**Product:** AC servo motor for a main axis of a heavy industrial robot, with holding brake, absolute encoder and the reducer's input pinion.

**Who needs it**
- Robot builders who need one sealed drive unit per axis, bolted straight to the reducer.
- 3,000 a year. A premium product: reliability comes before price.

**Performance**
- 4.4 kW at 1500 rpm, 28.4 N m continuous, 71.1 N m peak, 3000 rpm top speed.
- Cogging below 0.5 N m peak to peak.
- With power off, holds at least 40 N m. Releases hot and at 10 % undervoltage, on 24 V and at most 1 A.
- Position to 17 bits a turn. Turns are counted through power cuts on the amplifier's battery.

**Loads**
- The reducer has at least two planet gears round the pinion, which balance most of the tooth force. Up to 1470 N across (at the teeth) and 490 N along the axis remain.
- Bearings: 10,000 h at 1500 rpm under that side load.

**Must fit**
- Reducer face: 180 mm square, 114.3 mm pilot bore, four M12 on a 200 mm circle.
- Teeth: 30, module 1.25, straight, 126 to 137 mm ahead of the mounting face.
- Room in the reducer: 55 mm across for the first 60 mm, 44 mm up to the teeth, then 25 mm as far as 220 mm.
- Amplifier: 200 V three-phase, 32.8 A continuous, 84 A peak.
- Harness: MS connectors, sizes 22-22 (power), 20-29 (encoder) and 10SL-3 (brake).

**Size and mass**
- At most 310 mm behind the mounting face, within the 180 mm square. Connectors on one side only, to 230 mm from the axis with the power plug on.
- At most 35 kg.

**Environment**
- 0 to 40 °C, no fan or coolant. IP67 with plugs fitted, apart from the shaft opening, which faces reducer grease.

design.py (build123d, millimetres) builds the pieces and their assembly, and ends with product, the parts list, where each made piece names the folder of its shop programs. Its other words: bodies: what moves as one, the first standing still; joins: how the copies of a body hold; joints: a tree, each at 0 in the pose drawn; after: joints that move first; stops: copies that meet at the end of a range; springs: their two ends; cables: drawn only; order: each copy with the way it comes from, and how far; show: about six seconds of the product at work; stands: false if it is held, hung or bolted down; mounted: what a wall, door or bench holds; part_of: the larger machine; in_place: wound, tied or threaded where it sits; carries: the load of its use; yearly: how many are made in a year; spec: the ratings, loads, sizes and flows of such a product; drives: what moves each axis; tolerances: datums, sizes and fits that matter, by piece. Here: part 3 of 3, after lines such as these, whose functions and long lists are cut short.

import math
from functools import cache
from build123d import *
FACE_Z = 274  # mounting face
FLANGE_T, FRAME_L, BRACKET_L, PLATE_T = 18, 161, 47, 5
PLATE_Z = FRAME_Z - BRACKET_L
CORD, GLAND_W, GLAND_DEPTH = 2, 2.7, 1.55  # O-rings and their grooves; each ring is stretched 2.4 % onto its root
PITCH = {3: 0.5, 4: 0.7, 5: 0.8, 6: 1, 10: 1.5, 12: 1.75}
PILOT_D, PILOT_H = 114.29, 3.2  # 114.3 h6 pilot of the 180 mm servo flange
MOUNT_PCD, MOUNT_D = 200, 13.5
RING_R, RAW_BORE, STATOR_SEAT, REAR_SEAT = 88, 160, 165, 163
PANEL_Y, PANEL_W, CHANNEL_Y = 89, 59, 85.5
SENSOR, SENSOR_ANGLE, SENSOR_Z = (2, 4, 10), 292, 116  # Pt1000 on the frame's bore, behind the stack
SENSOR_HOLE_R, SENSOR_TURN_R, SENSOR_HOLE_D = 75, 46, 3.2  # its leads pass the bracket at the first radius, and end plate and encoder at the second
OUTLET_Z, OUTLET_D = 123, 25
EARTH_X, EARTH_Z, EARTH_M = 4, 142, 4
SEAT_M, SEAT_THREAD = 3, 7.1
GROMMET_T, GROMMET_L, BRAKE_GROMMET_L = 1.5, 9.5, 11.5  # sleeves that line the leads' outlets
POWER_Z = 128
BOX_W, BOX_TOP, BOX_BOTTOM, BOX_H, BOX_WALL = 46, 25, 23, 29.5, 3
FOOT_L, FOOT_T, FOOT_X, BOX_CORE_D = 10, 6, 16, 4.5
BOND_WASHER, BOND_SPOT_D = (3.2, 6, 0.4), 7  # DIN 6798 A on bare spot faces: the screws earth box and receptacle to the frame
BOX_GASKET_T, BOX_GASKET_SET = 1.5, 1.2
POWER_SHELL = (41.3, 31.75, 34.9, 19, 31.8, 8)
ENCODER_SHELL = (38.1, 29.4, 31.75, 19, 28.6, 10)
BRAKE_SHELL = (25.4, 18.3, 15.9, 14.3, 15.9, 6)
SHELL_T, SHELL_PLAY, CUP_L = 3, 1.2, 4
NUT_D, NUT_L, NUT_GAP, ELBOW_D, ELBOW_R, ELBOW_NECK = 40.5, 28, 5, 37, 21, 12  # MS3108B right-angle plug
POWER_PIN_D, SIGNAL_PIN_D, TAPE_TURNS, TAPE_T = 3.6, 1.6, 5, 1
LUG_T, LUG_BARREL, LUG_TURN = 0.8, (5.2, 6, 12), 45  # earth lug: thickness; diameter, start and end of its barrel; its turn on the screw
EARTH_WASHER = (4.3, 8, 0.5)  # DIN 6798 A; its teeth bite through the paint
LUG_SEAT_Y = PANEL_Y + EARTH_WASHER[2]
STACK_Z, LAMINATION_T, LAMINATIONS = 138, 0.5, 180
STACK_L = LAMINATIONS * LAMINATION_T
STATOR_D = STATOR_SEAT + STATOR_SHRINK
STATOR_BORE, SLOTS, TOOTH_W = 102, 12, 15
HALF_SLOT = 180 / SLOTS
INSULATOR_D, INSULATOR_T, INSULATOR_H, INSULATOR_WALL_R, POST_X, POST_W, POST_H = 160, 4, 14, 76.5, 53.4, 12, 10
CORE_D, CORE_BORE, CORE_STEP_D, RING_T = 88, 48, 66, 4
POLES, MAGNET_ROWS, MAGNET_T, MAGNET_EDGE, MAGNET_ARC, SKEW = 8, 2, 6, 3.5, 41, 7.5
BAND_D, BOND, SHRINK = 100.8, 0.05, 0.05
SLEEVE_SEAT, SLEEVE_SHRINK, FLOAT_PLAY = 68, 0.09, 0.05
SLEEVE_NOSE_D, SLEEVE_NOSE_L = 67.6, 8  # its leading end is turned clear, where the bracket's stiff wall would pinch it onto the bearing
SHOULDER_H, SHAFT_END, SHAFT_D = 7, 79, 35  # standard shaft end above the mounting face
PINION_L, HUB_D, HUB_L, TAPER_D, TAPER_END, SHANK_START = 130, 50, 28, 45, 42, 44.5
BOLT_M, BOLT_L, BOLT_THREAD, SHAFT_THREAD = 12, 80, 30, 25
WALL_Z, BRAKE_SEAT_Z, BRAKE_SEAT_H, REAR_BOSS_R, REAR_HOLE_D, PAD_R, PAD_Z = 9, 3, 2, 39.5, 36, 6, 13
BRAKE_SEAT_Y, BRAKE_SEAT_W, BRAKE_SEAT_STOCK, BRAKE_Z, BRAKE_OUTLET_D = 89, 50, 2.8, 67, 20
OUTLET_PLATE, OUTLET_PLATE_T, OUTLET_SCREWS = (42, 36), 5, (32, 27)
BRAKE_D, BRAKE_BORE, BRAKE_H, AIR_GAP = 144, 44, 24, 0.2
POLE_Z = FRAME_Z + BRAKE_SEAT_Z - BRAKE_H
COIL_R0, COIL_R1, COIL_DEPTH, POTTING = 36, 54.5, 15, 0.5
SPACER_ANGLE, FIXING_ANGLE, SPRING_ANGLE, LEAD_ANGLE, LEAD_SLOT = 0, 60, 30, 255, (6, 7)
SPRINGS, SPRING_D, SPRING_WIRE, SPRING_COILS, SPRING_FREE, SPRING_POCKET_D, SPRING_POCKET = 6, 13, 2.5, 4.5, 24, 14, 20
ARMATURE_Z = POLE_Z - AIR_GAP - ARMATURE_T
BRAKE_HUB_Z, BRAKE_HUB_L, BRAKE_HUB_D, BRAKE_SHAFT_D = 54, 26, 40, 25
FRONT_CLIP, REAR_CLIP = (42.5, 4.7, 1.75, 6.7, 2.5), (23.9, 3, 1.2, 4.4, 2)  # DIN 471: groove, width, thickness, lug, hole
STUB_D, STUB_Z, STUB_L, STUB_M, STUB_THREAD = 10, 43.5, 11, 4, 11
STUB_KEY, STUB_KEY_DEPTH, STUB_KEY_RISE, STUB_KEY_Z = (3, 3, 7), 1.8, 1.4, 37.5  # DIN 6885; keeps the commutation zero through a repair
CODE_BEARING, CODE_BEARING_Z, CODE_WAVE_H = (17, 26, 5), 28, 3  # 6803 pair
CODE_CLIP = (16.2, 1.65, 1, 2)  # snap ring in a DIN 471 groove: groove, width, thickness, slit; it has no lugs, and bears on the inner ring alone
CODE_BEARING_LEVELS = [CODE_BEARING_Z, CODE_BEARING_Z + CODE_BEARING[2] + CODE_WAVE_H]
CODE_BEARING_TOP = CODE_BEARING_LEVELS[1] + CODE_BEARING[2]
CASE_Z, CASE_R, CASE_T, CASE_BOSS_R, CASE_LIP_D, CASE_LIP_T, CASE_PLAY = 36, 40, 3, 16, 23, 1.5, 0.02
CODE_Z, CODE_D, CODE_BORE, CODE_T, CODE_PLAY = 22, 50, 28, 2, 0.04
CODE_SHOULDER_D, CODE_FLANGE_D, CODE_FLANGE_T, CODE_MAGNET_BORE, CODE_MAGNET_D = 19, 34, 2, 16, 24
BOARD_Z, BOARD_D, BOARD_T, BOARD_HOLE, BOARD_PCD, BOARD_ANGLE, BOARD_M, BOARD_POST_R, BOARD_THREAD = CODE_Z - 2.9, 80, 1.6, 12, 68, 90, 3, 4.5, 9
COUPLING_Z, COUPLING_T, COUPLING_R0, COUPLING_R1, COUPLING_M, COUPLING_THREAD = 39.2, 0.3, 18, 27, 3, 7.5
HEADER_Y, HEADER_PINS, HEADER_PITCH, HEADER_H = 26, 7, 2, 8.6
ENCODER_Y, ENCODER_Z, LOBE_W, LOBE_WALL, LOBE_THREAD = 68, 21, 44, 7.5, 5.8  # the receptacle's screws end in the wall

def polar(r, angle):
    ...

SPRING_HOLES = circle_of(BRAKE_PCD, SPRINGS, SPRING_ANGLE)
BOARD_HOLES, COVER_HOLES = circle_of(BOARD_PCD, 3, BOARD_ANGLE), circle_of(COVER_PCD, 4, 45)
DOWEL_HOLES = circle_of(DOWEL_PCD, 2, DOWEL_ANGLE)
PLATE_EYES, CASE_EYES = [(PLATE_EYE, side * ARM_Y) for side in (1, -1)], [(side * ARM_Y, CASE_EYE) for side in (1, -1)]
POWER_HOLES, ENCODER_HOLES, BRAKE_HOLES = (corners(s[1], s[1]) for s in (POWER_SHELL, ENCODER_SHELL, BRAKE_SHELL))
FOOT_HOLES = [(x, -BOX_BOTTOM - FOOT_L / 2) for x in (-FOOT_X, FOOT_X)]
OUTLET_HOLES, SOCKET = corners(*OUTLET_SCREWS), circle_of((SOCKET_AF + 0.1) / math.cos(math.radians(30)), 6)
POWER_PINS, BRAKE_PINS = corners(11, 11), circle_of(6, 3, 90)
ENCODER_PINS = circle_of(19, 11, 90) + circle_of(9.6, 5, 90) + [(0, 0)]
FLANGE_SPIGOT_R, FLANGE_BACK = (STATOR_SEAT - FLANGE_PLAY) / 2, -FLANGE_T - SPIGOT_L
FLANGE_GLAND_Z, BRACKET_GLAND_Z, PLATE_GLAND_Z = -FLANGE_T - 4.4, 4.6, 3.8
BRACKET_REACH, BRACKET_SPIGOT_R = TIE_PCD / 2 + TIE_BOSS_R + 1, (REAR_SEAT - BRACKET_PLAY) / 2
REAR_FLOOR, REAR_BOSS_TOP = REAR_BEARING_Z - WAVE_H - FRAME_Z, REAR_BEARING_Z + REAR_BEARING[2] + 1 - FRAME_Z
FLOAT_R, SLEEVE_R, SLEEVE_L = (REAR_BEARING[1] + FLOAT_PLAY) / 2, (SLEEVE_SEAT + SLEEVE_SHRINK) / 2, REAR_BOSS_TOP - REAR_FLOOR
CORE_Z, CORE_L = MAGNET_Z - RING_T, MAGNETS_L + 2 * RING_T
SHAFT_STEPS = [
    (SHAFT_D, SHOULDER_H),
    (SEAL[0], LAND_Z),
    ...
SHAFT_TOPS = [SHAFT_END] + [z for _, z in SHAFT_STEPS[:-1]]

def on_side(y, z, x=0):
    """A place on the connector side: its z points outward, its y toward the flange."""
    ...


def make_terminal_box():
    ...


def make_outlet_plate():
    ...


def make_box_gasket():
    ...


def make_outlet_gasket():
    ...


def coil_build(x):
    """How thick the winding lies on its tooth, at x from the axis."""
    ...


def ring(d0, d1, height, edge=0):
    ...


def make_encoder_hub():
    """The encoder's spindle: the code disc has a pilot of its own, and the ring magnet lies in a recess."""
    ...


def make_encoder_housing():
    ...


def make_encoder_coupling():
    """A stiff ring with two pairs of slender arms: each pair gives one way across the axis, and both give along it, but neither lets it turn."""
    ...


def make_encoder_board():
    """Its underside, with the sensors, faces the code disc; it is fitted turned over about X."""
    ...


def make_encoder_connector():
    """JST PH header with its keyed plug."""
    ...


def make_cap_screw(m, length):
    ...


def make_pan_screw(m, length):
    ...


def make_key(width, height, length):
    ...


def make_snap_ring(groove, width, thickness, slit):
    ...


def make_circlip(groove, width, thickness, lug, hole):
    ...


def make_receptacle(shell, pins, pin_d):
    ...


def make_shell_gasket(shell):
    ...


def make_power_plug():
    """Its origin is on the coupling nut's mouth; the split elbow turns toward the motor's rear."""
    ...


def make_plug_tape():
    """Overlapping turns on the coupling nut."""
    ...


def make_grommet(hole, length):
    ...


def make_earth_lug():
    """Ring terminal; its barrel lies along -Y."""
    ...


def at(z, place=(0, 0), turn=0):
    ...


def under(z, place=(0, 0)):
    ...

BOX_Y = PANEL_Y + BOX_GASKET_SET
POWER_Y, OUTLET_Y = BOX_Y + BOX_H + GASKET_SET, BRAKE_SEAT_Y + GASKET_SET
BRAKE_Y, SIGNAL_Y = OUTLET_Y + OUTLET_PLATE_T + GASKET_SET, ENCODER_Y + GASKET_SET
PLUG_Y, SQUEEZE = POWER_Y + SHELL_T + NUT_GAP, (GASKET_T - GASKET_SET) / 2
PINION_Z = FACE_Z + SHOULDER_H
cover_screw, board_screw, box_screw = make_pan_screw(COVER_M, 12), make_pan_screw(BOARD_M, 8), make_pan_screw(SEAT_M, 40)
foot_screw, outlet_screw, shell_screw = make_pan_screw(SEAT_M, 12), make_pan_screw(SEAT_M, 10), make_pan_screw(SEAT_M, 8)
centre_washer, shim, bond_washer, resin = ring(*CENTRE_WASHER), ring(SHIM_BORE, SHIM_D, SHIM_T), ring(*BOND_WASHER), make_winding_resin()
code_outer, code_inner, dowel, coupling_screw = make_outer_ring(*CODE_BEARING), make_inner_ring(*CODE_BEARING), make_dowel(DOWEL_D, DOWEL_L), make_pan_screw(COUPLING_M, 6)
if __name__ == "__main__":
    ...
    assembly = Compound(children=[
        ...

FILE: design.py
        at(BRAKE_HUB_Z - REAR_CLIP[2]) * make_circlip(*REAR_CLIP),  # Hub circlip-1
        at(STUB_KEY_Z, (STUB_D / 2 - STUB_KEY_DEPTH, 0)) * make_key(*STUB_KEY),  # Encoder key-1
        at(CASE_Z) * make_encoder_housing(),  # Encoder housing-1
        *[at(z) * code_outer for z in CODE_BEARING_LEVELS],  # Encoder bearing outer ring
        *[at(z) * code_inner for z in CODE_BEARING_LEVELS],  # Encoder bearing inner ring
        at(CODE_BEARING_Z + CODE_BEARING[2]) * ring(CODE_BEARING[1] - 3.5, CODE_BEARING[1] - 0.5, CODE_WAVE_H),  # Encoder wave spring-1
        at(CODE_BEARING_TOP) * make_snap_ring(*CODE_CLIP),  # Encoder circlip-1
        at(CODE_Z) * make_encoder_hub(),  # Encoder hub-1
        at(CODE_Z) * ring(CODE_BORE + CODE_PLAY, CODE_D, CODE_T),  # Code disc-1
        at(CODE_Z) * ring(CODE_MAGNET_BORE, CODE_MAGNET_D, CODE_T, 0.3),  # Turn magnet-1
        under(CODE_Z + CODE_T) * make_cap_screw(STUB_M, 16),  # Encoder screw-1
        at(COUPLING_Z) * make_encoder_coupling(),  # Encoder coupling-1
        *[place * coupling_screw for place in [at(COUPLING_Z + COUPLING_T, eye) for eye in CASE_EYES] + [under(COUPLING_Z, eye) for eye in PLATE_EYES]],  # Coupling screw
        *[at(BOARD_Z - BOARD_T, place) * dowel for place in DOWEL_HOLES],  # Board dowel
        under(BOARD_Z) * make_encoder_board(),  # Encoder board-1
        under(BOARD_Z - BOARD_T, (0, -HEADER_Y)) * make_encoder_connector(),  # Encoder connector-1
        *[under(BOARD_Z - BOARD_T, place) * board_screw for place in BOARD_HOLES],  # Board screw
        on_side((PANEL_Y + BOX_Y - BOX_GASKET_T) / 2, POWER_Z) * make_box_gasket(),  # Box gasket-1
        on_side(BOX_Y, POWER_Z) * make_terminal_box(),  # Terminal box-1
        on_side(BOX_Y + BOX_H - SQUEEZE, POWER_Z) * make_shell_gasket(POWER_SHELL),  # Power gasket-1
        on_side(POWER_Y, POWER_Z) * make_receptacle(POWER_SHELL, POWER_PINS, POWER_PIN_D),  # Power receptacle-1
        *[on_side(seat, POWER_Z + y, x) * bond_washer for seat, holes in ((POWER_Y + SHELL_T, POWER_HOLES), (BOX_Y + FOOT_T - BOND_WASHER[2], FOOT_HOLES)) for x, y in holes],  # Bonding washer
        *[on_side(POWER_Y + SHELL_T + BOND_WASHER[2], POWER_Z + y, x) * box_screw for x, y in POWER_HOLES],  # Box screw
        *[on_side(BOX_Y + FOOT_T, POWER_Z + y, x) * foot_screw for x, y in FOOT_HOLES],  # Foot screw
        on_side(PLUG_Y, POWER_Z) * make_power_plug(),  # Power plug-1
        on_side(PLUG_Y, POWER_Z) * make_plug_tape(),  # Plug tape-1
        on_side(PANEL_Y - GROMMET_L, OUTLET_Z) * make_grommet(OUTLET_D, GROMMET_L),  # Power grommet-1
        on_side(BRAKE_SEAT_Y - BRAKE_GROMMET_L, BRAKE_Z) * make_grommet(BRAKE_OUTLET_D, BRAKE_GROMMET_L),  # Brake grommet-1
        on_side(PANEL_Y, EARTH_Z, EARTH_X) * ring(*EARTH_WASHER),  # Earth washer-1
        on_side(LUG_SEAT_Y, EARTH_Z, EARTH_X) * Rot(0, 0, LUG_TURN) * make_earth_lug(),  # Earth lug-1
        on_side(LUG_SEAT_Y + LUG_T, EARTH_Z, EARTH_X) * make_pan_screw(EARTH_M, 6),  # Earth screw-1
        on_side(BRAKE_SEAT_Y - SQUEEZE, BRAKE_Z) * make_outlet_gasket(),  # Outlet gasket-1
        on_side(OUTLET_Y, BRAKE_Z) * make_outlet_plate(),  # Outlet plate-1
        *[on_side(OUTLET_Y + OUTLET_PLATE_T, BRAKE_Z + y, x) * outlet_screw for x, y in OUTLET_HOLES],  # Outlet screw
        on_side(OUTLET_Y + OUTLET_PLATE_T - SQUEEZE, BRAKE_Z) * make_shell_gasket(BRAKE_SHELL),  # Brake receptacle gasket-1
        on_side(BRAKE_Y, BRAKE_Z) * make_receptacle(BRAKE_SHELL, BRAKE_PINS, SIGNAL_PIN_D),  # Brake receptacle-1
        on_side(ENCODER_Y - SQUEEZE, ENCODER_Z) * make_shell_gasket(ENCODER_SHELL),  # Encoder receptacle gasket-1
        on_side(SIGNAL_Y, ENCODER_Z) * make_receptacle(ENCODER_SHELL, ENCODER_PINS, SIGNAL_PIN_D),  # Encoder receptacle-1
        *[on_side(y + SHELL_T, z + v, u) * shell_screw for y, z, holes in ((BRAKE_Y, BRAKE_Z, BRAKE_HOLES), (SIGNAL_Y, ENCODER_Z, ENCODER_HOLES)) for u, v in holes],  # Receptacle screw
    ])


def copies(name, count, first=1):
    return [f"{name}-{k}" for k in range(first, first + count)]


def thread(m, start, end, male=False):
    return {"male": male, "d": m, "pitch": PITCH[m], "from": list(start), "to": list(end)}


def tapped(m, places, z0, z1):
    return [thread(m, (x, y, z0), (x, y, z1)) for x, y in places]


def made(folder, material, finish, **more):
    return {"folder": folder, "material": material, "finish": finish, **more}


def bought(name, finish, material, grams, **more):
    return {"bought": name, "finish": finish, "material": material, "grams": grams, **more}


def fit(r, z, size, **more):
    """A round face of this radius, at the level z, and the band of its diameter."""
    return {"at": [0, r, z], "size": size, **more}

def shaft_fit(step, size):
    d, low = SHAFT_STEPS[step]
    return fit(d / 2, (low + SHAFT_TOPS[step]) / 2, size)


def steps(names, way, travel):
    """One step for each copy."""
    return [{"put": [name], "from": way, "travel": travel} for name in names]


def together(names, way, travel):
    return {"put": names, "from": way, "travel": travel}


def arc(r, start, end, z):
    """Points along the end turns, about every 15 degrees."""
    count = max(round(abs(end - start) / 15), 1)
    return [["housing", [*polar(r, start + (end - start) * k / count), z]] for k in range(count + 1)]


def coil_end(r, angle):
    return ["housing", [*polar(r, angle), STACK_Z - INSULATOR_T - coil_build(r)]]


def star_link(angle):
    """On the front end turns, from the coil at this angle to the next."""
    top = STACK_Z + STACK_L + INSULATOR_T + coil_build(STAR_R)
    return wire(STAR_D, SLEEVING, *via((STAR_R, angle + 2, top), (STAR_R, angle + HALF_SLOT, top + STAR_LIFT), (STAR_R, angle + 2 * HALF_SLOT - 2, top)))


def cup(y, z, shell, pin):
    """The solder cup behind a receptacle's pin."""
    return ["housing", [pin[0], -y + shell[5] + CUP_L, z + pin[1]], [0, -1, 0]]


def via(*points):
    """Points of a lead, each as radius, angle and level."""
    return [["housing", [*polar(r, angle), z]] for r, angle, z in points]


def rounded(bends, radius, step):
    """Points, about a step apart, along straight runs between rounded corners."""
    run = FilletPolyline(*bends, radius=radius)
    count = math.ceil(run.length / step)
    return [["housing", *[[round(v, 2) for v in at_k] for at_k in (run @ (k / count), run % (k / count))]] for k in range(count + 1)]


def power_lead(finish, pin, *bends):
    """Straight runs between corners that are rounded to LEAD_BEND, ending in a cup of the power receptacle."""
    return wire(LEAD_D, finish, *rounded([*bends, tuple(cup(POWER_Y, POWER_Z, POWER_SHELL, pin)[1])], LEAD_BEND, 5))


def sensor_lead(side, pin):
    """Past the brake and through the end plate, then a turn round the encoder that lets the cover be laid aside."""
    seat, gap, level = REAR_SEAT / 2 - BOND - SENSOR[0] / 2, PLATE_Z + 3, ENCODER_Z + pin[1]
    spot = lambda r, z, along=0.6 * side: tuple(a + b for a, b in zip(polar(r, SENSOR_ANGLE), polar(along, SENSOR_ANGLE + 90))) + (z,)
    bends = [spot(seat, SENSOR_Z), spot(seat, SENSOR_Z - 4), spot(SENSOR_HOLE_R, SENSOR_Z - 9), spot(SENSOR_HOLE_R, gap), spot(SENSOR_TURN_R, gap), spot(SENSOR_TURN_R, level), spot(SENSOR_TURN_R, level, 5)]
    turn = [["housing", [*polar(SENSOR_TURN_R, angle), level], [*polar(1, angle + 90), 0]] for angle in range(310, 601, 10)]
    return wire(0.9, "white plastic", *rounded(bends, 3.2, 2), *turn, cup(SIGNAL_Y, ENCODER_Z, ENCODER_SHELL, pin))


def phase_lead(r, angle, x, pin):
    """From its coil, along the end turns to x, then out through the grommet and up to its pin."""
    step = HALF_SLOT + 3 if angle < OUTLET_ANGLE else -HALF_SLOT - 3
    along = [(*polar(r, angle + k * step), LINK_Z) for k in range(1, round((OUTLET_ANGLE - angle) / step - 0.2))]
    return power_lead(GREY, pin, tuple(coil_end(r, angle)[1]), *along, (x, -r, LINK_Z), (x, -BOX_Y, LINK_Z), (pin[0], -BOX_Y - 12, POWER_Z + pin[1]))


def brake_lead(side, pin):
    """Out of its slot, and round a loop between brake and bracket that lets the receptacle be drawn out."""
    r, angle, z = BRAKE_LEAD_R + 0.9 * side, LEAD_ANGLE + side, POLE_Z + 4
    return wire(1.5, "#d8b62a plastic", *via((COIL_R1 - POTTING, angle + 0.3 * side, z)), ["housing", [*polar(r - 5, angle), z], [*polar(1, angle), 0]], ["housing", [*polar(r, angle - 4), z], [*polar(1, angle - 94), 0]],
                *via(*[(r, *place) for place in ((245, z), (238, z - 1.5), (234, 71), (238, 65), (250, 65))], (r - 1.2, 263, BRAKE_Z)), cup(BRAKE_Y, BRAKE_Z, BRAKE_SHELL, pin))


def signal_loop(x):
    """From the board's connector at x, a loop on the cover's floor that lets the cover be lifted off."""
    r = LOOP_R - x
    return [["housing", [x, -HEADER_Y, BOARD_Z - BOARD_T - HEADER_H], DOWN], ["housing", [x, -HEADER_Y + 6, LOOP_Z], [0, 1, 0]],
            *[["housing", [LOOP_R + polar(r, angle)[0], LOOP_Y + polar(r, angle)[1], LOOP_Z]] for angle in (180, 135, 90, 45, 0, -45, -90)]]


def wire(d, finish, *through):
    return {"d": d, "finish": finish, "through": list(through)}


UP, DOWN, OUT, RIGHT = [0, 0, 1], [0, 0, -1], [0, -1, 0], [1, 0, 0]
LAMINATION_COPIES, MAGNET_COPIES = copies("Lamination", LAMINATIONS), copies("Magnet", POLES * MAGNET_ROWS)
RATED_TORQUE, PEAK_TORQUE = 28.4, 71.1
LINK_Z, LINK_D, STAR_R, STAR_D, STAR_LIFT, OUTLET_ANGLE = 119.5, 3, 66, 2, 4, 270
LEAD_D, LEAD_BEND = 3.5, 10.6  # AWG 10 (5.3 mm2) in thin-walled PTFE for 200 C and 600 V, MIL-W-22759/11
LUG_END = (EARTH_X + polar(LUG_BARREL[2], LUG_TURN - 90)[0], -LUG_SEAT_Y - LUG_BARREL[0] / 2 - 0.1, EARTH_Z + polar(LUG_BARREL[2], LUG_TURN - 90)[1])
EARTH_LOOP = [(LUG_END[0] + 3.2, LUG_END[1], LUG_END[2] - 3.2), (18, -100, 117), (-16, -103, 115), (-17, -90, 141), (5.5, -99, 133.5)]
LOOP_R, LOOP_Y, LOOP_Z, BRAKE_LEAD_R = 19, -10, 5, 76.2
PHASES = [(63.5, 315), (69, 285), (58, 345)]  # U, V, W: the radius of its links, and the angle of its first coil
SIGNAL_WIRES = [("red", 8), ("black", 7), ("orange", 6), ("white", 16), ("blue", 5), ("grey", 4), ("green", 3)]  # 5 V, 0 V, battery pair, serial pair, shield
REGISTER_BAND, SLEEVE_BAND, STACK_BAND, ONE_CHUCKING, TWO_CHUCKINGS = [-0.015, 0.015], [-0.01, 0.01], [-0.06, 0.06], 0.03, 0.04
LOCKED = [("Draw bolt", 1, "Shaft-1"), ("Encoder screw", 1, "Shaft-1"), ("Centre screw", 4, "Bearing retainer-1"), ("Flange screw", 4, "Frame-1"),
          ("Bracket screw", 4, "Frame-1"), ("Brake screw", 3, "Rear bracket-1"), ("Spacer screw", 3, "Brake body-1"), ("End plate screw", 4, "Rear bracket-1"), ("Board screw", 3, "Encoder housing-1")]
BLACK, OLIVE, GREY, SLEEVING = "#1d1d1f paint", "#56583f paint", "#8d8f92 plastic", "#d9cfa8 plastic"

product = {
    "name": "AC servo motor 4.4 kW with brake, encoder and reducer pinion",
    "yearly": 3000,
    "part_of": "industrial robot arm",
    "pieces": {
        "Frame": made("frame", "aluminium 6063-T6", BLACK),
        "Front flange": made("front_flange", "aluminium A356", "aluminium"),
        "Rear bracket": made("rear_bracket", "aluminium A356", BLACK),
        "End plate": made("end_plate", "aluminium A380", BLACK),
        "Encoder cover": made("encoder_cover", "aluminium A380", BLACK),
        "Terminal box": made("terminal_box", "aluminium A380", "#4b566b paint"),
        "Outlet plate": made("outlet_plate", "aluminium 5052-H32", BLACK),
        "Nameplate": made("nameplate", "aluminium 1050-H14", "aluminium"),
        "Box gasket": made("box_gasket", "rubber NBR", "black rubber"),
        "Outlet gasket": made("outlet_gasket", "rubber NBR", "black rubber"),
        "Cover gasket": made("cover_gasket", "rubber NBR", "black rubber"),
        "Bearing retainer": made("bearing_retainer", "mild steel S235", "zinc steel"),
        "Lamination": made("lamination", "electrical steel M400-50A", "steel"),
        "End insulator": made("end_insulator", "PBT-GF30 V0", "#e8e2cf plastic"),
        "Slot liner": made("slot_liner", "PET", "white plastic"),
        "Slot wedge": made("slot_wedge", "PBT-GF30 V0", "#e8e2cf plastic"),
        "Shaft": made("shaft", "alloy steel 42CrMo4", "steel", threads=[thread(BOLT_M, (0, 0, SHAFT_END), (0, 0, SHAFT_END - SHAFT_THREAD))]),
        "Rotor core": made("rotor_core", "structural steel S355", "steel"),
        "Magnet comb": made("magnet_comb", "PBT-GF30 V0", "black plastic"),
        "Bearing sleeve": made("bearing_sleeve", "steel C45", "steel"),
        "Balance ring": made("balance_ring", "aluminium 6061-T6", "aluminium"),
        "Pinion": made("pinion", "case-hardening steel 16MnCr5", "steel"),
        "Draw bolt": made("draw_bolt", "alloy steel 42CrMo4", "blackened steel", threads=[thread(BOLT_M, (0, 0, -BOLT_L), (0, 0, BOLT_THREAD - BOLT_L), male=True)]),
        "Brake body": made("brake_body", "mild steel S235", "zinc steel"),
        "Brake armature": made("brake_armature", "mild steel S235", "steel"),
        "Brake cover plate": made("brake_cover_plate", "mild steel S235", "steel"),
        "Brake disc": made("brake_disc", "stainless steel 304", "steel"),
        "Brake lining": made("brake_lining", "bakelite", "#5a4632 plastic"),  # phenolic friction compound for holding brakes, dry static friction 0.3 to 0.45
        "Brake hub": made("brake_hub", "steel C45", "blackened steel"),
        "Brake spacer": made("brake_spacer", "free-cutting steel 11SMnPb30", "zinc steel"),
        "Brake spring": made("brake_spring", "spring steel", "steel"),
        "Encoder hub": made("encoder_hub", "stainless steel 303", "steel"),
        "Encoder housing": made("encoder_housing", "aluminium A380", "aluminium"),
        "Encoder coupling": made("encoder_coupling", "stainless spring steel 301", "steel", flexible=True),
        "Encoder board": made("encoder_board", "FR4", "green plastic"),
        "Stator coil": bought("enamelled copper wire 1.25 mm grade 2 class H, coil of 58 turns", "copper", "copper", 163),
        "Winding resin": bought("epoxy impregnating resin class F", "#a8641e plastic", "epoxy", 25),
        "Magnet": bought("NdFeB arc magnet N42SH 33 x 45 x 6, coated", "nickel", "neodymium", 58),
        "Magnet band": bought("aramid roving in epoxy resin", "#c9a227 plastic", "aramid", 14),
        "Brake coil": bought("enamelled copper wire 0.45 mm, taped coil of 960 turns, 24 V 19.5 W", "copper", "copper", 390),
        "Brake potting": bought("epoxy potting resin class F", "black plastic", "epoxy", 9),
        # Each bearing is one bought unit, listed as two rings because one stands and one turns
        "Front bearing outer ring": bought("ball bearing 6209-2RS C3 45x85x19", "steel", "steel", 290),
        "Front bearing inner ring": bought("ball bearing 6209-2RS C3 45x85x19", "steel", "steel", 130),
        "Rear bearing outer ring": bought("ball bearing 6206-2RS C3 30x62x16", "steel", "steel", 135),
        "Rear bearing inner ring": bought("ball bearing 6206-2RS C3 30x62x16", "steel", "steel", 65),
        "Encoder bearing outer ring": bought("ball bearing 6803-ZZ 17x26x5", "steel", "steel", 5),
        "Encoder bearing inner ring": bought("ball bearing 6803-ZZ 17x26x5", "steel", "steel", 3),
        "Encoder wave spring": bought("wave spring washer 25.5 x 22.5 for a 26 mm bore, 4.5 free, 20 N at 3", "steel", "spring steel", 0.5),
        "Wave spring": bought("wave spring washer 61 x 53 for a 62 mm bore, 4.5 free, 250 N at 3", "blackened steel", "spring steel", 6),
        "Shaft seal": bought("double-lip shaft seal 42x62x7 FKM", "#3a332e rubber", "rubber FKM", 16),  # both seals are drawn as fitted: free, the rim is 0.2 larger and the lip 1 smaller
        "Dust seal": bought("lip shaft seal 20x30x5 NBR", "black rubber", "rubber NBR", 4),
        "Flange O-ring": bought("O-ring 158x2, 70 Shore A", "black rubber", "rubber NBR", 2),
        "Bracket O-ring": bought("O-ring 156x2, 70 Shore A", "black rubber", "rubber NBR", 2),
        "End plate O-ring": bought("O-ring 155x2, 70 Shore A", "black rubber", "rubber NBR", 2),
        "Flange sealant": bought("oil-proof RTV liquid gasket resin", "#2b2d30 rubber", "silicone", 2),
        "Bearing circlip": bought("circlip DIN 471 45x1.75", "blackened steel", "spring steel", 8, flexible=True),
        "Hub circlip": bought("circlip DIN 471 25x1.2", "blackened steel", "spring steel", 2, flexible=True),
        "Encoder circlip": bought("constant-section circlip without lugs 17x1, 19.5 across, for a DIN 471 groove", "blackened steel", "spring steel", 0.7, flexible=True),
        "Encoder key": bought("parallel key DIN 6885 A 3x3x7", "steel", "steel", 0.5),
        "Pinion key": bought("parallel key DIN 6885 A 10x8x28", "steel", "steel", 16),
        "Hub key": bought("parallel key DIN 6885 A 8x7x20", "steel", "steel", 8),
        "Collar washer": bought("hardened shim ring DIN 988 13x19x1", "steel", "steel", 1.2),
        "Centre washer": bought("copper sealing washer DIN 7603 A 5x9x1", "copper", "copper", 0.4),
        "Brake shim": bought("shim ring DIN 988 6x12x0.5", "steel", "steel", 0.3),
        "Earth washer": bought("serrated lock washer DIN 6798 A 4.3", "zinc steel", "steel", 0.15),
        "Bonding washer": bought("serrated lock washer DIN 6798 A 3.2", "zinc steel", "steel", 0.07),
        "Power grommet": bought("rubber sleeve grommet 25 x 22 x 9.5", GREY, "rubber EPDM", 1.2),
        "Brake grommet": bought("rubber sleeve grommet 20 x 17 x 11.5", GREY, "rubber EPDM", 1.2),
        "Code disc": bought("reflective glass code disc 50 x 28 x 2, 17 bit absolute", "chrome", "glass", 8),
        "Turn magnet": bought("ring magnet 24 x 16 x 2, magnetised across", "nickel", "neodymium", 4),
        "Encoder connector": bought("JST PH 7-way header B7B-PH-SM4-TB with plug PHR-7", "white plastic", "PA6", 1),
        "Power receptacle": bought("box receptacle MS3102E22-22P, 4 pins 46 A", OLIVE, "aluminium", 55, threads=[{"male": True, "d": POWER_SHELL[2], "pitch": 1.411, "from": [0, 0, SHELL_T + POWER_SHELL[3]], "to": [0, 0, SHELL_T + 2]}]),
        "Power plug": bought("right-angle plug MS3108B22-22S with cable clamp", OLIVE, "aluminium", 170, threads=[{"male": False, "d": POWER_SHELL[2], "pitch": 1.411, "from": [0, 0, 0], "to": [0, 0, POWER_SHELL[3] - NUT_GAP]}]),
        "Plug tape": bought("PVC insulating tape 19 mm", "black plastic", "PVC", 5),
        "Brake receptacle": bought("box receptacle MS3102E10SL-3P, 3 pins 13 A", OLIVE, "aluminium", 14),
        "Encoder receptacle": bought("box receptacle MS3102E20-29P, 17 pins", OLIVE, "aluminium", 45),
        "Power gasket": bought("receptacle gasket, shell size 22", "black rubber", "rubber NBR", 1),
        "Brake receptacle gasket": bought("receptacle gasket, shell size 10SL", "black rubber", "rubber NBR", 0.5),
        "Encoder receptacle gasket": bought("receptacle gasket, shell size 20", "black rubber", "rubber NBR", 1),
        "Earth lug": bought("earth ring terminal AWG 10 for M4", "tin", "copper", 1.2),
        "Temperature sensor": bought("Pt1000 sensor class B, potted, 10 x 4 x 2, with two PTFE leads of 0.5 m", "black plastic", "epoxy", 0.2),
        "Hot surface sign": bought("warning sign ISO 7010 W017 hot surface, 25 mm, polyester foil for 150 C", "#f2c318 plastic", "PET", 0.1),
        "Flange screw": {"bought": "ISO4762 M10x30", "finish": "zinc steel"},
        "Bracket screw": {"bought": "ISO4762 M10x60", "finish": "blackened steel"},
        "Centre screw": {"bought": "ISO4762 M5x35", "finish": "blackened steel"},
        "End plate screw": {"bought": "ISO4762 M6x16", "finish": "blackened steel"},
        "Brake screw": {"bought": "ISO4762 M6x25"},
        "Spacer screw": {"bought": "ISO7380 M6x30"},
        "Encoder screw": {"bought": "ISO4762 M4x16"},
        "Cover screw": {"bought": "ISO7045 M4x12"},
        "Earth screw": {"bought": "ISO7045 M4x6"},
        "Board dowel": {"bought": "ISO2338 3x8"},
        "Coupling screw": {"bought": "ISO7045 M3x6"},
        "Board screw": {"bought": "ISO7045 M3x8"},
        "Box screw": bought("pan head screw DIN 7985 M3x40", "zinc steel", "steel", 2.2, threads=[thread(SEAT_M, (0, 0, 0), (0, 0, -40), male=True)]),
        "Foot screw": {"bought": "ISO7045 M3x12"},
        "Outlet screw": {"bought": "ISO7045 M3x10"},
        "Receptacle screw": {"bought": "ISO7045 M3x8"},
    },
    "bodies": {
        "housing": ["Frame-1"],
        # The brake disc turns with the rotor, but slides on its spline to free both linings
        "rotor": ["Shaft-1", "Rotor core-1", "Magnet comb-1", *MAGNET_COPIES, *copies("Balance ring", 2), "Magnet band-1", "Front bearing inner ring-1", "Rear bearing inner ring-1", "Bearing circlip-1",
                  "Pinion key-1", "Pinion-1", "Collar washer-1", "Draw bolt-1", "Brake hub-1", "Hub key-1", "Hub circlip-1", "Brake disc-1", *copies("Brake lining", 2),
                  "Encoder key-1", "Encoder hub-1", *copies("Encoder bearing inner ring", 2), "Encoder circlip-1", "Code disc-1", "Turn magnet-1", "Encoder screw-1"],
        "armature": ["Brake armature-1"],
    },
    "joins": [
        # The sheets' baking varnish bonds the stack; the frame is shrunk on it, not pressed
        *[[a, b, "glue"] for a, b in zip(LAMINATION_COPIES, LAMINATION_COPIES[1:])],
        *[[name, "Frame-1", "press"] for name in LAMINATION_COPIES],
        # The resin bonds the winding and its insulation
        ["End insulator-1", LAMINATION_COPIES[-1], "glue"], ["End insulator-2", LAMINATION_COPIES[0], "glue"],
        *[[f"Slot liner-{k}", f"Stator coil-{k}", "glue"] for k in range(1, SLOTS + 1)],
        *[[name, "End insulator-1", "glue"] for name in copies("Stator coil", SLOTS)],
        *[[name, "Winding resin-1", "glue"] for name in copies("Slot wedge", SLOTS)],
        *[[f"Winding resin-{k}", f"End insulator-{k}", "glue"] for k in (1, 2)],
        ["Rotor core-1", "Shaft-1", "press"], ["Pinion-1", "Shaft-1", "press"], ["Bearing sleeve-1", "Rear bracket-1", "press"],  # all three are shrink fits
        *[[name, "Rotor core-1", "glue"] for name in MAGNET_COPIES + ["Magnet comb-1"]],
        *[[name, "Rotor core-1", "glue"] for name in copies("Balance ring", 2)],
        *[["Magnet band-1", name, "glue"] for name in MAGNET_COPIES + copies("Balance ring", 2)],
        ["Front bearing inner ring-1", "Shaft-1", "press"], ["Rear bearing inner ring-1", "Shaft-1", "press"], ["Front bearing outer ring-1", "Front flange-1", "press"],
        ["Bearing circlip-1", "Shaft-1", "snap"], ["Hub circlip-1", "Shaft-1", "snap"],
        ["Shaft seal-1", "Front flange-1", "press"], ["Dust seal-1", "End plate-1", "press"],
        ["Brake coil-1", "Brake potting-1", "glue"], ["Brake potting-1", "Brake body-1", "glue"],
        *[[name, "Brake disc-1", "glue"] for name in copies("Brake lining", 2)],
        # The encoder's outer rings are bonded while the wave spring preloads them, so that its spindle has no play
        *[[name, "Encoder housing-1", "glue"] for name in copies("Encoder bearing outer ring", 2)],
        *[[name, "Encoder hub-1", "press"] for name in copies("Encoder bearing inner ring", 2)],
        *[[name, "Encoder housing-1", "press"] for name in copies("Board dowel", 2)],
        ["Encoder circlip-1", "Encoder hub-1", "snap"],
        ["Code disc-1", "Encoder hub-1", "glue"], ["Turn magnet-1", "Encoder hub-1", "glue"],
        ["Encoder connector-1", "Encoder board-1", "solder"],
        ["Power grommet-1", "Frame-1", "glue"], ["Brake grommet-1", "Rear bracket-1", "glue"],
        # Thread-locking adhesive
        *[[name, tapped_in, "glue"] for screw, count, tapped_in in LOCKED for name in copies(screw, count)],
        *[[name, tapped_in, "glue"] for first, tapped_in in ((1, "Encoder housing-1"), (3, "End plate-1")) for name in copies("Coupling screw", 2, first)],
        ["Temperature sensor-1", "Frame-1", "glue"], ["Hot surface sign-1", "Frame-1", "glue"],
        ["Nameplate-1", "Frame-1", "glue"], ["Flange sealant-1", "Front flange-1", "glue"], ["Plug tape-1", "Power plug-1", "glue"],
    ],
    "joints": [
        {"name": "spin", "type": "hinge", "on": "housing", "moves": "rotor", "at": [0, 0, FACE_Z], "axis": UP, "after": {"release": AIR_GAP}},
        # The brake coil pulls the armature against the springs
        {"name": "release", "type": "slide", "on": "housing", "moves": "armature", "at": [0, 0, ARMATURE_Z], "axis": UP, "range": [0, AIR_GAP]},
    ],
    "stops": [
        {"joint": "release", "at": 0, "between": ["Brake armature-1", "Brake lining-1"]},
        {"joint": "release", "at": AIR_GAP, "between": ["Brake armature-1", "Brake body-1"]},
    ],
    "springs": [{"copy": name, "from": ["armature", [*place, POLE_Z - AIR_GAP]], "to": ["housing", [*place, POLE_Z + SPRING_POCKET]]} for name, place in zip(copies("Brake spring", SPRINGS), SPRING_HOLES)],
    "drives": [{"joint": "spin", "by": ["Stator coil-1", "Magnet-1"], "rated": RATED_TORQUE, "peak": PEAK_TORQUE, "speed": 18000, "brake": True}],
    # Supplies, all from the robot's controller, which holds their breakers and the overload trip, and whose stop circuit cuts the phases and the brake rail:
    #   200 V three-phase from a 5 kW amplifier, 32.8 A rated, 84 A peak: power pins A, B, C by AWG 10 leads to the winding; pin D by the earth wire to the frame
    #   24 V, 0.81 A from the brake output: brake pins A, B by two 0.5 mm2 leads to the brake coil
    #   5 V, 0.15 A and the 3.6 V battery from the amplifier's encoder port: seven wires, with the serial pair and the shield, to the board's connector
    # Two more encoder pins take the leads of the frame's temperature sensor. The controller has to stop the motor when it reads 105 C;
    # the robot builder has yet to confirm the harness's two wires and the input, and the stop is still to be tested
    "cables": [
        # Four coils in parallel make a phase: links join their starts at the rear end
        *[wire(LINK_D, SLEEVING, coil_end(r, start + 2), *arc(r, start + 22, start + 68, LINK_Z), coil_end(r, start + 88)) for r, first in PHASES for start in range(first, first + 270, 90)],
        # At the front end, each three neighbours have a star point of their own
        *[star_link(angle) for first in range(15, 360, 90) for angle in (first, first + 30)],
        phase_lead(*PHASES[0], POWER_PINS[3][0], POWER_PINS[3]),
        phase_lead(PHASES[1][0], PHASES[1][1] - 90, POWER_PINS[2][0], POWER_PINS[2]),
        phase_lead(*PHASES[2], 0, POWER_PINS[1]),
        # The earth wire's loop lets box and receptacle be held aside while its lug is screwed down
        power_lead("#2f9e5b plastic", POWER_PINS[0], LUG_END, *EARTH_LOOP),
        brake_lead(-1, BRAKE_PINS[0]), brake_lead(1, BRAKE_PINS[1]),
        sensor_lead(1, ENCODER_PINS[0]), sensor_lead(-1, ENCODER_PINS[1]),
        *[wire(1.1, f"{colour} plastic", *signal_loop((k - 3) * HEADER_PITCH), cup(SIGNAL_Y, ENCODER_Z, ENCODER_SHELL, ENCODER_PINS[pin])) for k, (colour, pin) in enumerate(SIGNAL_WIRES)],
    ],
    "order": [
        {"put": ["Frame-1"]},
        {"group": "stator", "steps": [
            {"put": [LAMINATION_COPIES[0]]},
            *steps(LAMINATION_COPIES[1:], UP, 5),
            together(["End insulator-1"], UP, 20), together(["End insulator-2"], DOWN, 20),
            together(copies("Slot liner", SLOTS), UP, 110),
            {"put": copies("Stator coil", SLOTS), "in_place": "wound"},
            together(copies("Slot wedge", SLOTS), UP, 125),
            {"put": copies("Winding resin", 2), "in_place": "poured"},  # drawn in under vacuum and baked, which also cures the sheets' varnish
        ]},
        together(["@stator"], UP, 140), together(["Power grommet-1"], OUT, 12),  # the frame is heated to 200 C
        together(["Temperature sensor-1"], DOWN, 40),  # glued in once the frame is cool; bracket and end plate are later threaded over its leads
        # The four leads are soldered to the receptacle on the bench and led through box and gaskets. The phase leads are drawn in
        # as the box is seated, and crimped to their links through the frame's open rear end
        together(["Earth washer-1"], OUT, 10), together(["Earth lug-1"], OUT, 10), together(["Earth screw-1"], OUT, 15),
        together(["Box gasket-1"], OUT, 15), together(["Terminal box-1"], OUT, 15), together(copies("Bonding washer", 2, 5), OUT, 35), together(copies("Foot screw", 2), OUT, 40),
        together(["Power gasket-1"], OUT, 10), together(["Power receptacle-1"], OUT, 20), together(copies("Bonding washer", 4), OUT, 25), together(copies("Box screw", 4), OUT, 60),
        # The magnets go on unmagnetised, between the comb's fingers; the banded rotor is magnetised and balanced before it takes its bearings
        {"group": "rotor", "steps": [
            {"put": ["Shaft-1"]},
            together(["Rotor core-1"], DOWN, 205), together(["Magnet comb-1"], DOWN, 165), together(["Balance ring-1"], UP, 130), together(["Balance ring-2"], DOWN, 110),
            *[together([name], [*polar(1, k % POLES * 360 / POLES + k // POLES * SKEW), 0], 15) for k, name in enumerate(MAGNET_COPIES)],
            {"put": ["Magnet band-1"], "in_place": "wound"},
            together(["Rear bearing inner ring-1", "Rear bearing outer ring-1"], DOWN, 95),
            together(["Bearing retainer-1"], UP, 120), together(["Front bearing inner ring-1", "Front bearing outer ring-1"], UP, 115),
            together(["Bearing circlip-1"], UP, 95),
        ]},
        {"group": "front end", "steps": [
            {"put": ["Front flange-1"]},
            together(["Flange O-ring-1"], DOWN, 15), together(["@rotor"], DOWN, 115),  # the flange is warmed to 80 C
            together(copies("Centre washer", 4), UP, 10), together(copies("Centre screw", 4), UP, 45),
        ]},
        together(["@front end"], UP, 230), together(copies("Flange screw", 4), UP, 45),
        {"group": "rear end", "steps": [
            {"put": ["Rear bracket-1"]},
            together(["Bearing sleeve-1"], UP, 25), together(["Wave spring-1"], UP, 25), together(["Bracket O-ring-1"], UP, 30), together(["Brake grommet-1"], OUT, 14),
        ]},
        together(["@rear end"], DOWN, 95), together(copies("Bracket screw", 4), DOWN, 75),
        # The brake is built in the bracket, rear end up: the disc slides freely onto the hub, and only then does the cover plate load the springs
        {"group": "friction disc", "steps": [{"put": ["Brake disc-1"]}, together(["Brake lining-1"], UP, 5), together(["Brake lining-2"], DOWN, 5)]},
        {"group": "brake field", "steps": [{"put": ["Brake body-1"]}, together(["Brake coil-1"], DOWN, 20), {"put": ["Brake potting-1"], "in_place": "poured"}]},
        together(["Hub key-1"], RIGHT, 10), together(["Encoder key-1"], RIGHT, 10),
        together(["@brake field"], DOWN, 70), together(copies("Brake screw", 3), DOWN, 65),
        together(copies("Brake spring", SPRINGS), DOWN, 65), together(["Brake armature-1"], DOWN, 45), together(copies("Brake spacer", 3), DOWN, 45),
        together(["Brake hub-1"], DOWN, 50), together(["Hub circlip-1"], DOWN, 25), together(["@friction disc"], DOWN, 35),
        together(copies("Brake shim", 3), DOWN, 30), together(["Brake cover plate-1"], DOWN, 30), together(copies("Spacer screw", 3), DOWN, 55),
        {"group": "end plate", "steps": [{"put": ["End plate-1"]}, together(["Dust seal-1"], UP, 12), together(["End plate O-ring-1"], UP, 10)]},
        together(["@end plate"], DOWN, 30), together(copies("End plate screw", 4), DOWN, 25),
        {"group": "board", "steps": [{"put": ["Encoder board-1"]}, together(["Encoder connector-1"], DOWN, 5)]},
        {"group": "encoder", "steps": [
            {"put": ["Encoder housing-1"]},
            together(copies("Board dowel", 2), DOWN, 10),
            together(["Encoder bearing inner ring-1", "Encoder bearing outer ring-1"], UP, 15), together(["Encoder hub-1"], DOWN, 30), together(["Encoder wave spring-1"], UP, 15),
            together(["Encoder bearing inner ring-2", "Encoder bearing outer ring-2"], UP, 10), together(["Encoder circlip-1"], UP, 5),
            # The disc's track is trued to 0.005 under a microscope, turning in these bearings, before its adhesive is cured
            together(["Turn magnet-1"], DOWN, 10), together(["Code disc-1"], DOWN, 10),
            together(["@board"], DOWN, 10), together(copies("Board screw", 3), DOWN, 12),
            together(["Encoder coupling-1"], UP, 10), together(copies("Coupling screw", 2), UP, 12),
        ]},
        # With the encoder fitted, direct current locks the rotor on phase U, and that angle is stored in the board as the commutation zero
        together(["@encoder"], DOWN, 20), together(["Encoder screw-1"], DOWN, 35), together(copies("Coupling screw", 2, 3), DOWN, 40),
        # The receptacle is wired on the bench; its loop of wires is plugged into the board before the cover closes,
        # and the temperature sensor's leads are soldered to it beside the motor
        {"group": "cover", "steps": [
            {"put": ["Encoder cover-1"]},
            together(["Encoder receptacle gasket-1"], OUT, 30), together(["Encoder receptacle-1"], OUT, 40), together(copies("Receptacle screw", 4, 5), OUT, 35),
        ]},
        together(["Cover gasket-1"], DOWN, 40), together(["@cover"], DOWN, 40), together(copies("Cover screw", 4), DOWN, 45),
        together(["Outlet gasket-1"], OUT, 10), together(["Outlet plate-1"], OUT, 10), together(copies("Outlet screw", 4), OUT, 15),
        together(["Brake receptacle gasket-1"], OUT, 10), together(["Brake receptacle-1"], OUT, 20), together(copies("Receptacle screw", 4), OUT, 25),
        together(["Nameplate-1"], OUT, 10), together(["Hot surface sign-1"], OUT, 10),
        together(["Shaft seal-1"], UP, 90), together(["Pinion key-1"], RIGHT, 10), together(["Pinion-1"], UP, 80),  # the pinion is warmed to 130 C
        together(["Collar washer-1"], UP, 10), together(["Draw bolt-1"], UP, 90),  # tightened to 35 N m against the closed brake
        together(["Power plug-1"], OUT, 20), {"put": ["Plug tape-1"], "in_place": "wound"}, {"put": ["Flange sealant-1"], "in_place": "poured"},
    ],
    "show": [
        {"move": {"release": AIR_GAP}, "seconds": 0.3},
        {"move": {"spin": 720}, "seconds": 2.2},
        {"move": {"spin": 630}, "seconds": 0.8},
        {"move": {"spin": 0}, "seconds": 2.4},
        {"move": {"release": 0}, "seconds": 0.3},
    ],
    "tolerances": {
        # Pilot, spigots and bearing seats hold the pinion on the reducer's axis
        "Front flange": {"datums": [[0, RING_R - 2, -FLANGE_T], [0, FLANGE_SPIGOT_R, FLANGE_GLAND_Z + CORD]],
                         "features": [fit(PILOT_D / 2, PILOT_H / 2, [-0.015, 0.01], position=TWO_CHUCKINGS),
                                      *[fit(FLANGE_SPIGOT_R, FLANGE_GLAND_Z + side * CORD, REGISTER_BAND) for side in (1, -1)]]},
        "Frame": {"features": [fit(STATOR_SEAT / 2, FRAME_L / 2, REGISTER_BAND), fit(REAR_SEAT / 2, WALL_Z, REGISTER_BAND, position=ONE_CHUCKING)]},
        "Rear bracket": {"datums": [[0, RING_R - 2, 0], [0, BRACKET_SPIGOT_R, BRACKET_GLAND_Z - CORD]],
                         "features": [*[fit(BRACKET_SPIGOT_R, BRACKET_GLAND_Z + side * CORD, REGISTER_BAND) for side in (1, -1)],
                                      fit(SLEEVE_SEAT / 2, REAR_FLOOR + SLEEVE_L / 2, SLEEVE_BAND, position=ONE_CHUCKING)]},
        "Bearing sleeve": {"features": [fit(SLEEVE_R, (SLEEVE_NOSE_L + SLEEVE_L) / 2, SLEEVE_BAND), fit(FLOAT_R, SLEEVE_L / 2, "H6", position=ONE_CHUCKING)]},
        # Standard shaft end 35 +0.01/0, front journal 45 k5, core seat 48 s6 in H7, rear journal 30 k5
        "Shaft": {"features": [shaft_fit(0, [0, 0.01]), shaft_fit(2, [-0.008, 0.003]), shaft_fit(4, [-0.007, 0.009]), shaft_fit(6, [-0.008, 0.001])]},
        "Rotor core": {"features": [fit(CORE_BORE / 2, CORE_L / 2, "H7")]},
        # The frame's grip alone holds the stator against the motor's torque
        "Lamination": {"features": [fit(STATOR_D / 2, LAMINATION_T / 2, STACK_BAND)]},
    },
    "stands": False,
    "mounted": ["Front flange-1"],
    "carries": [{"on": ["Pinion-1"], "newtons": 1470, "way": RIGHT}],
    "spec": {
        "grams": 31000,
        "volts": 200, "watts": 4400, "ip": 67,  # with all three plugs on, and apart from the shaft's opening
        "mates": [["Front flange-1", f"PCD {MOUNT_PCD}"]],
        "loads": [{"joint": "spin", "newton_metres": PEAK_TORQUE}, {"on": "Pinion-1", "newtons": 490, "way": DOWN, "at": [0, 0, PINION_Z + PINION_L]}],
    },
}
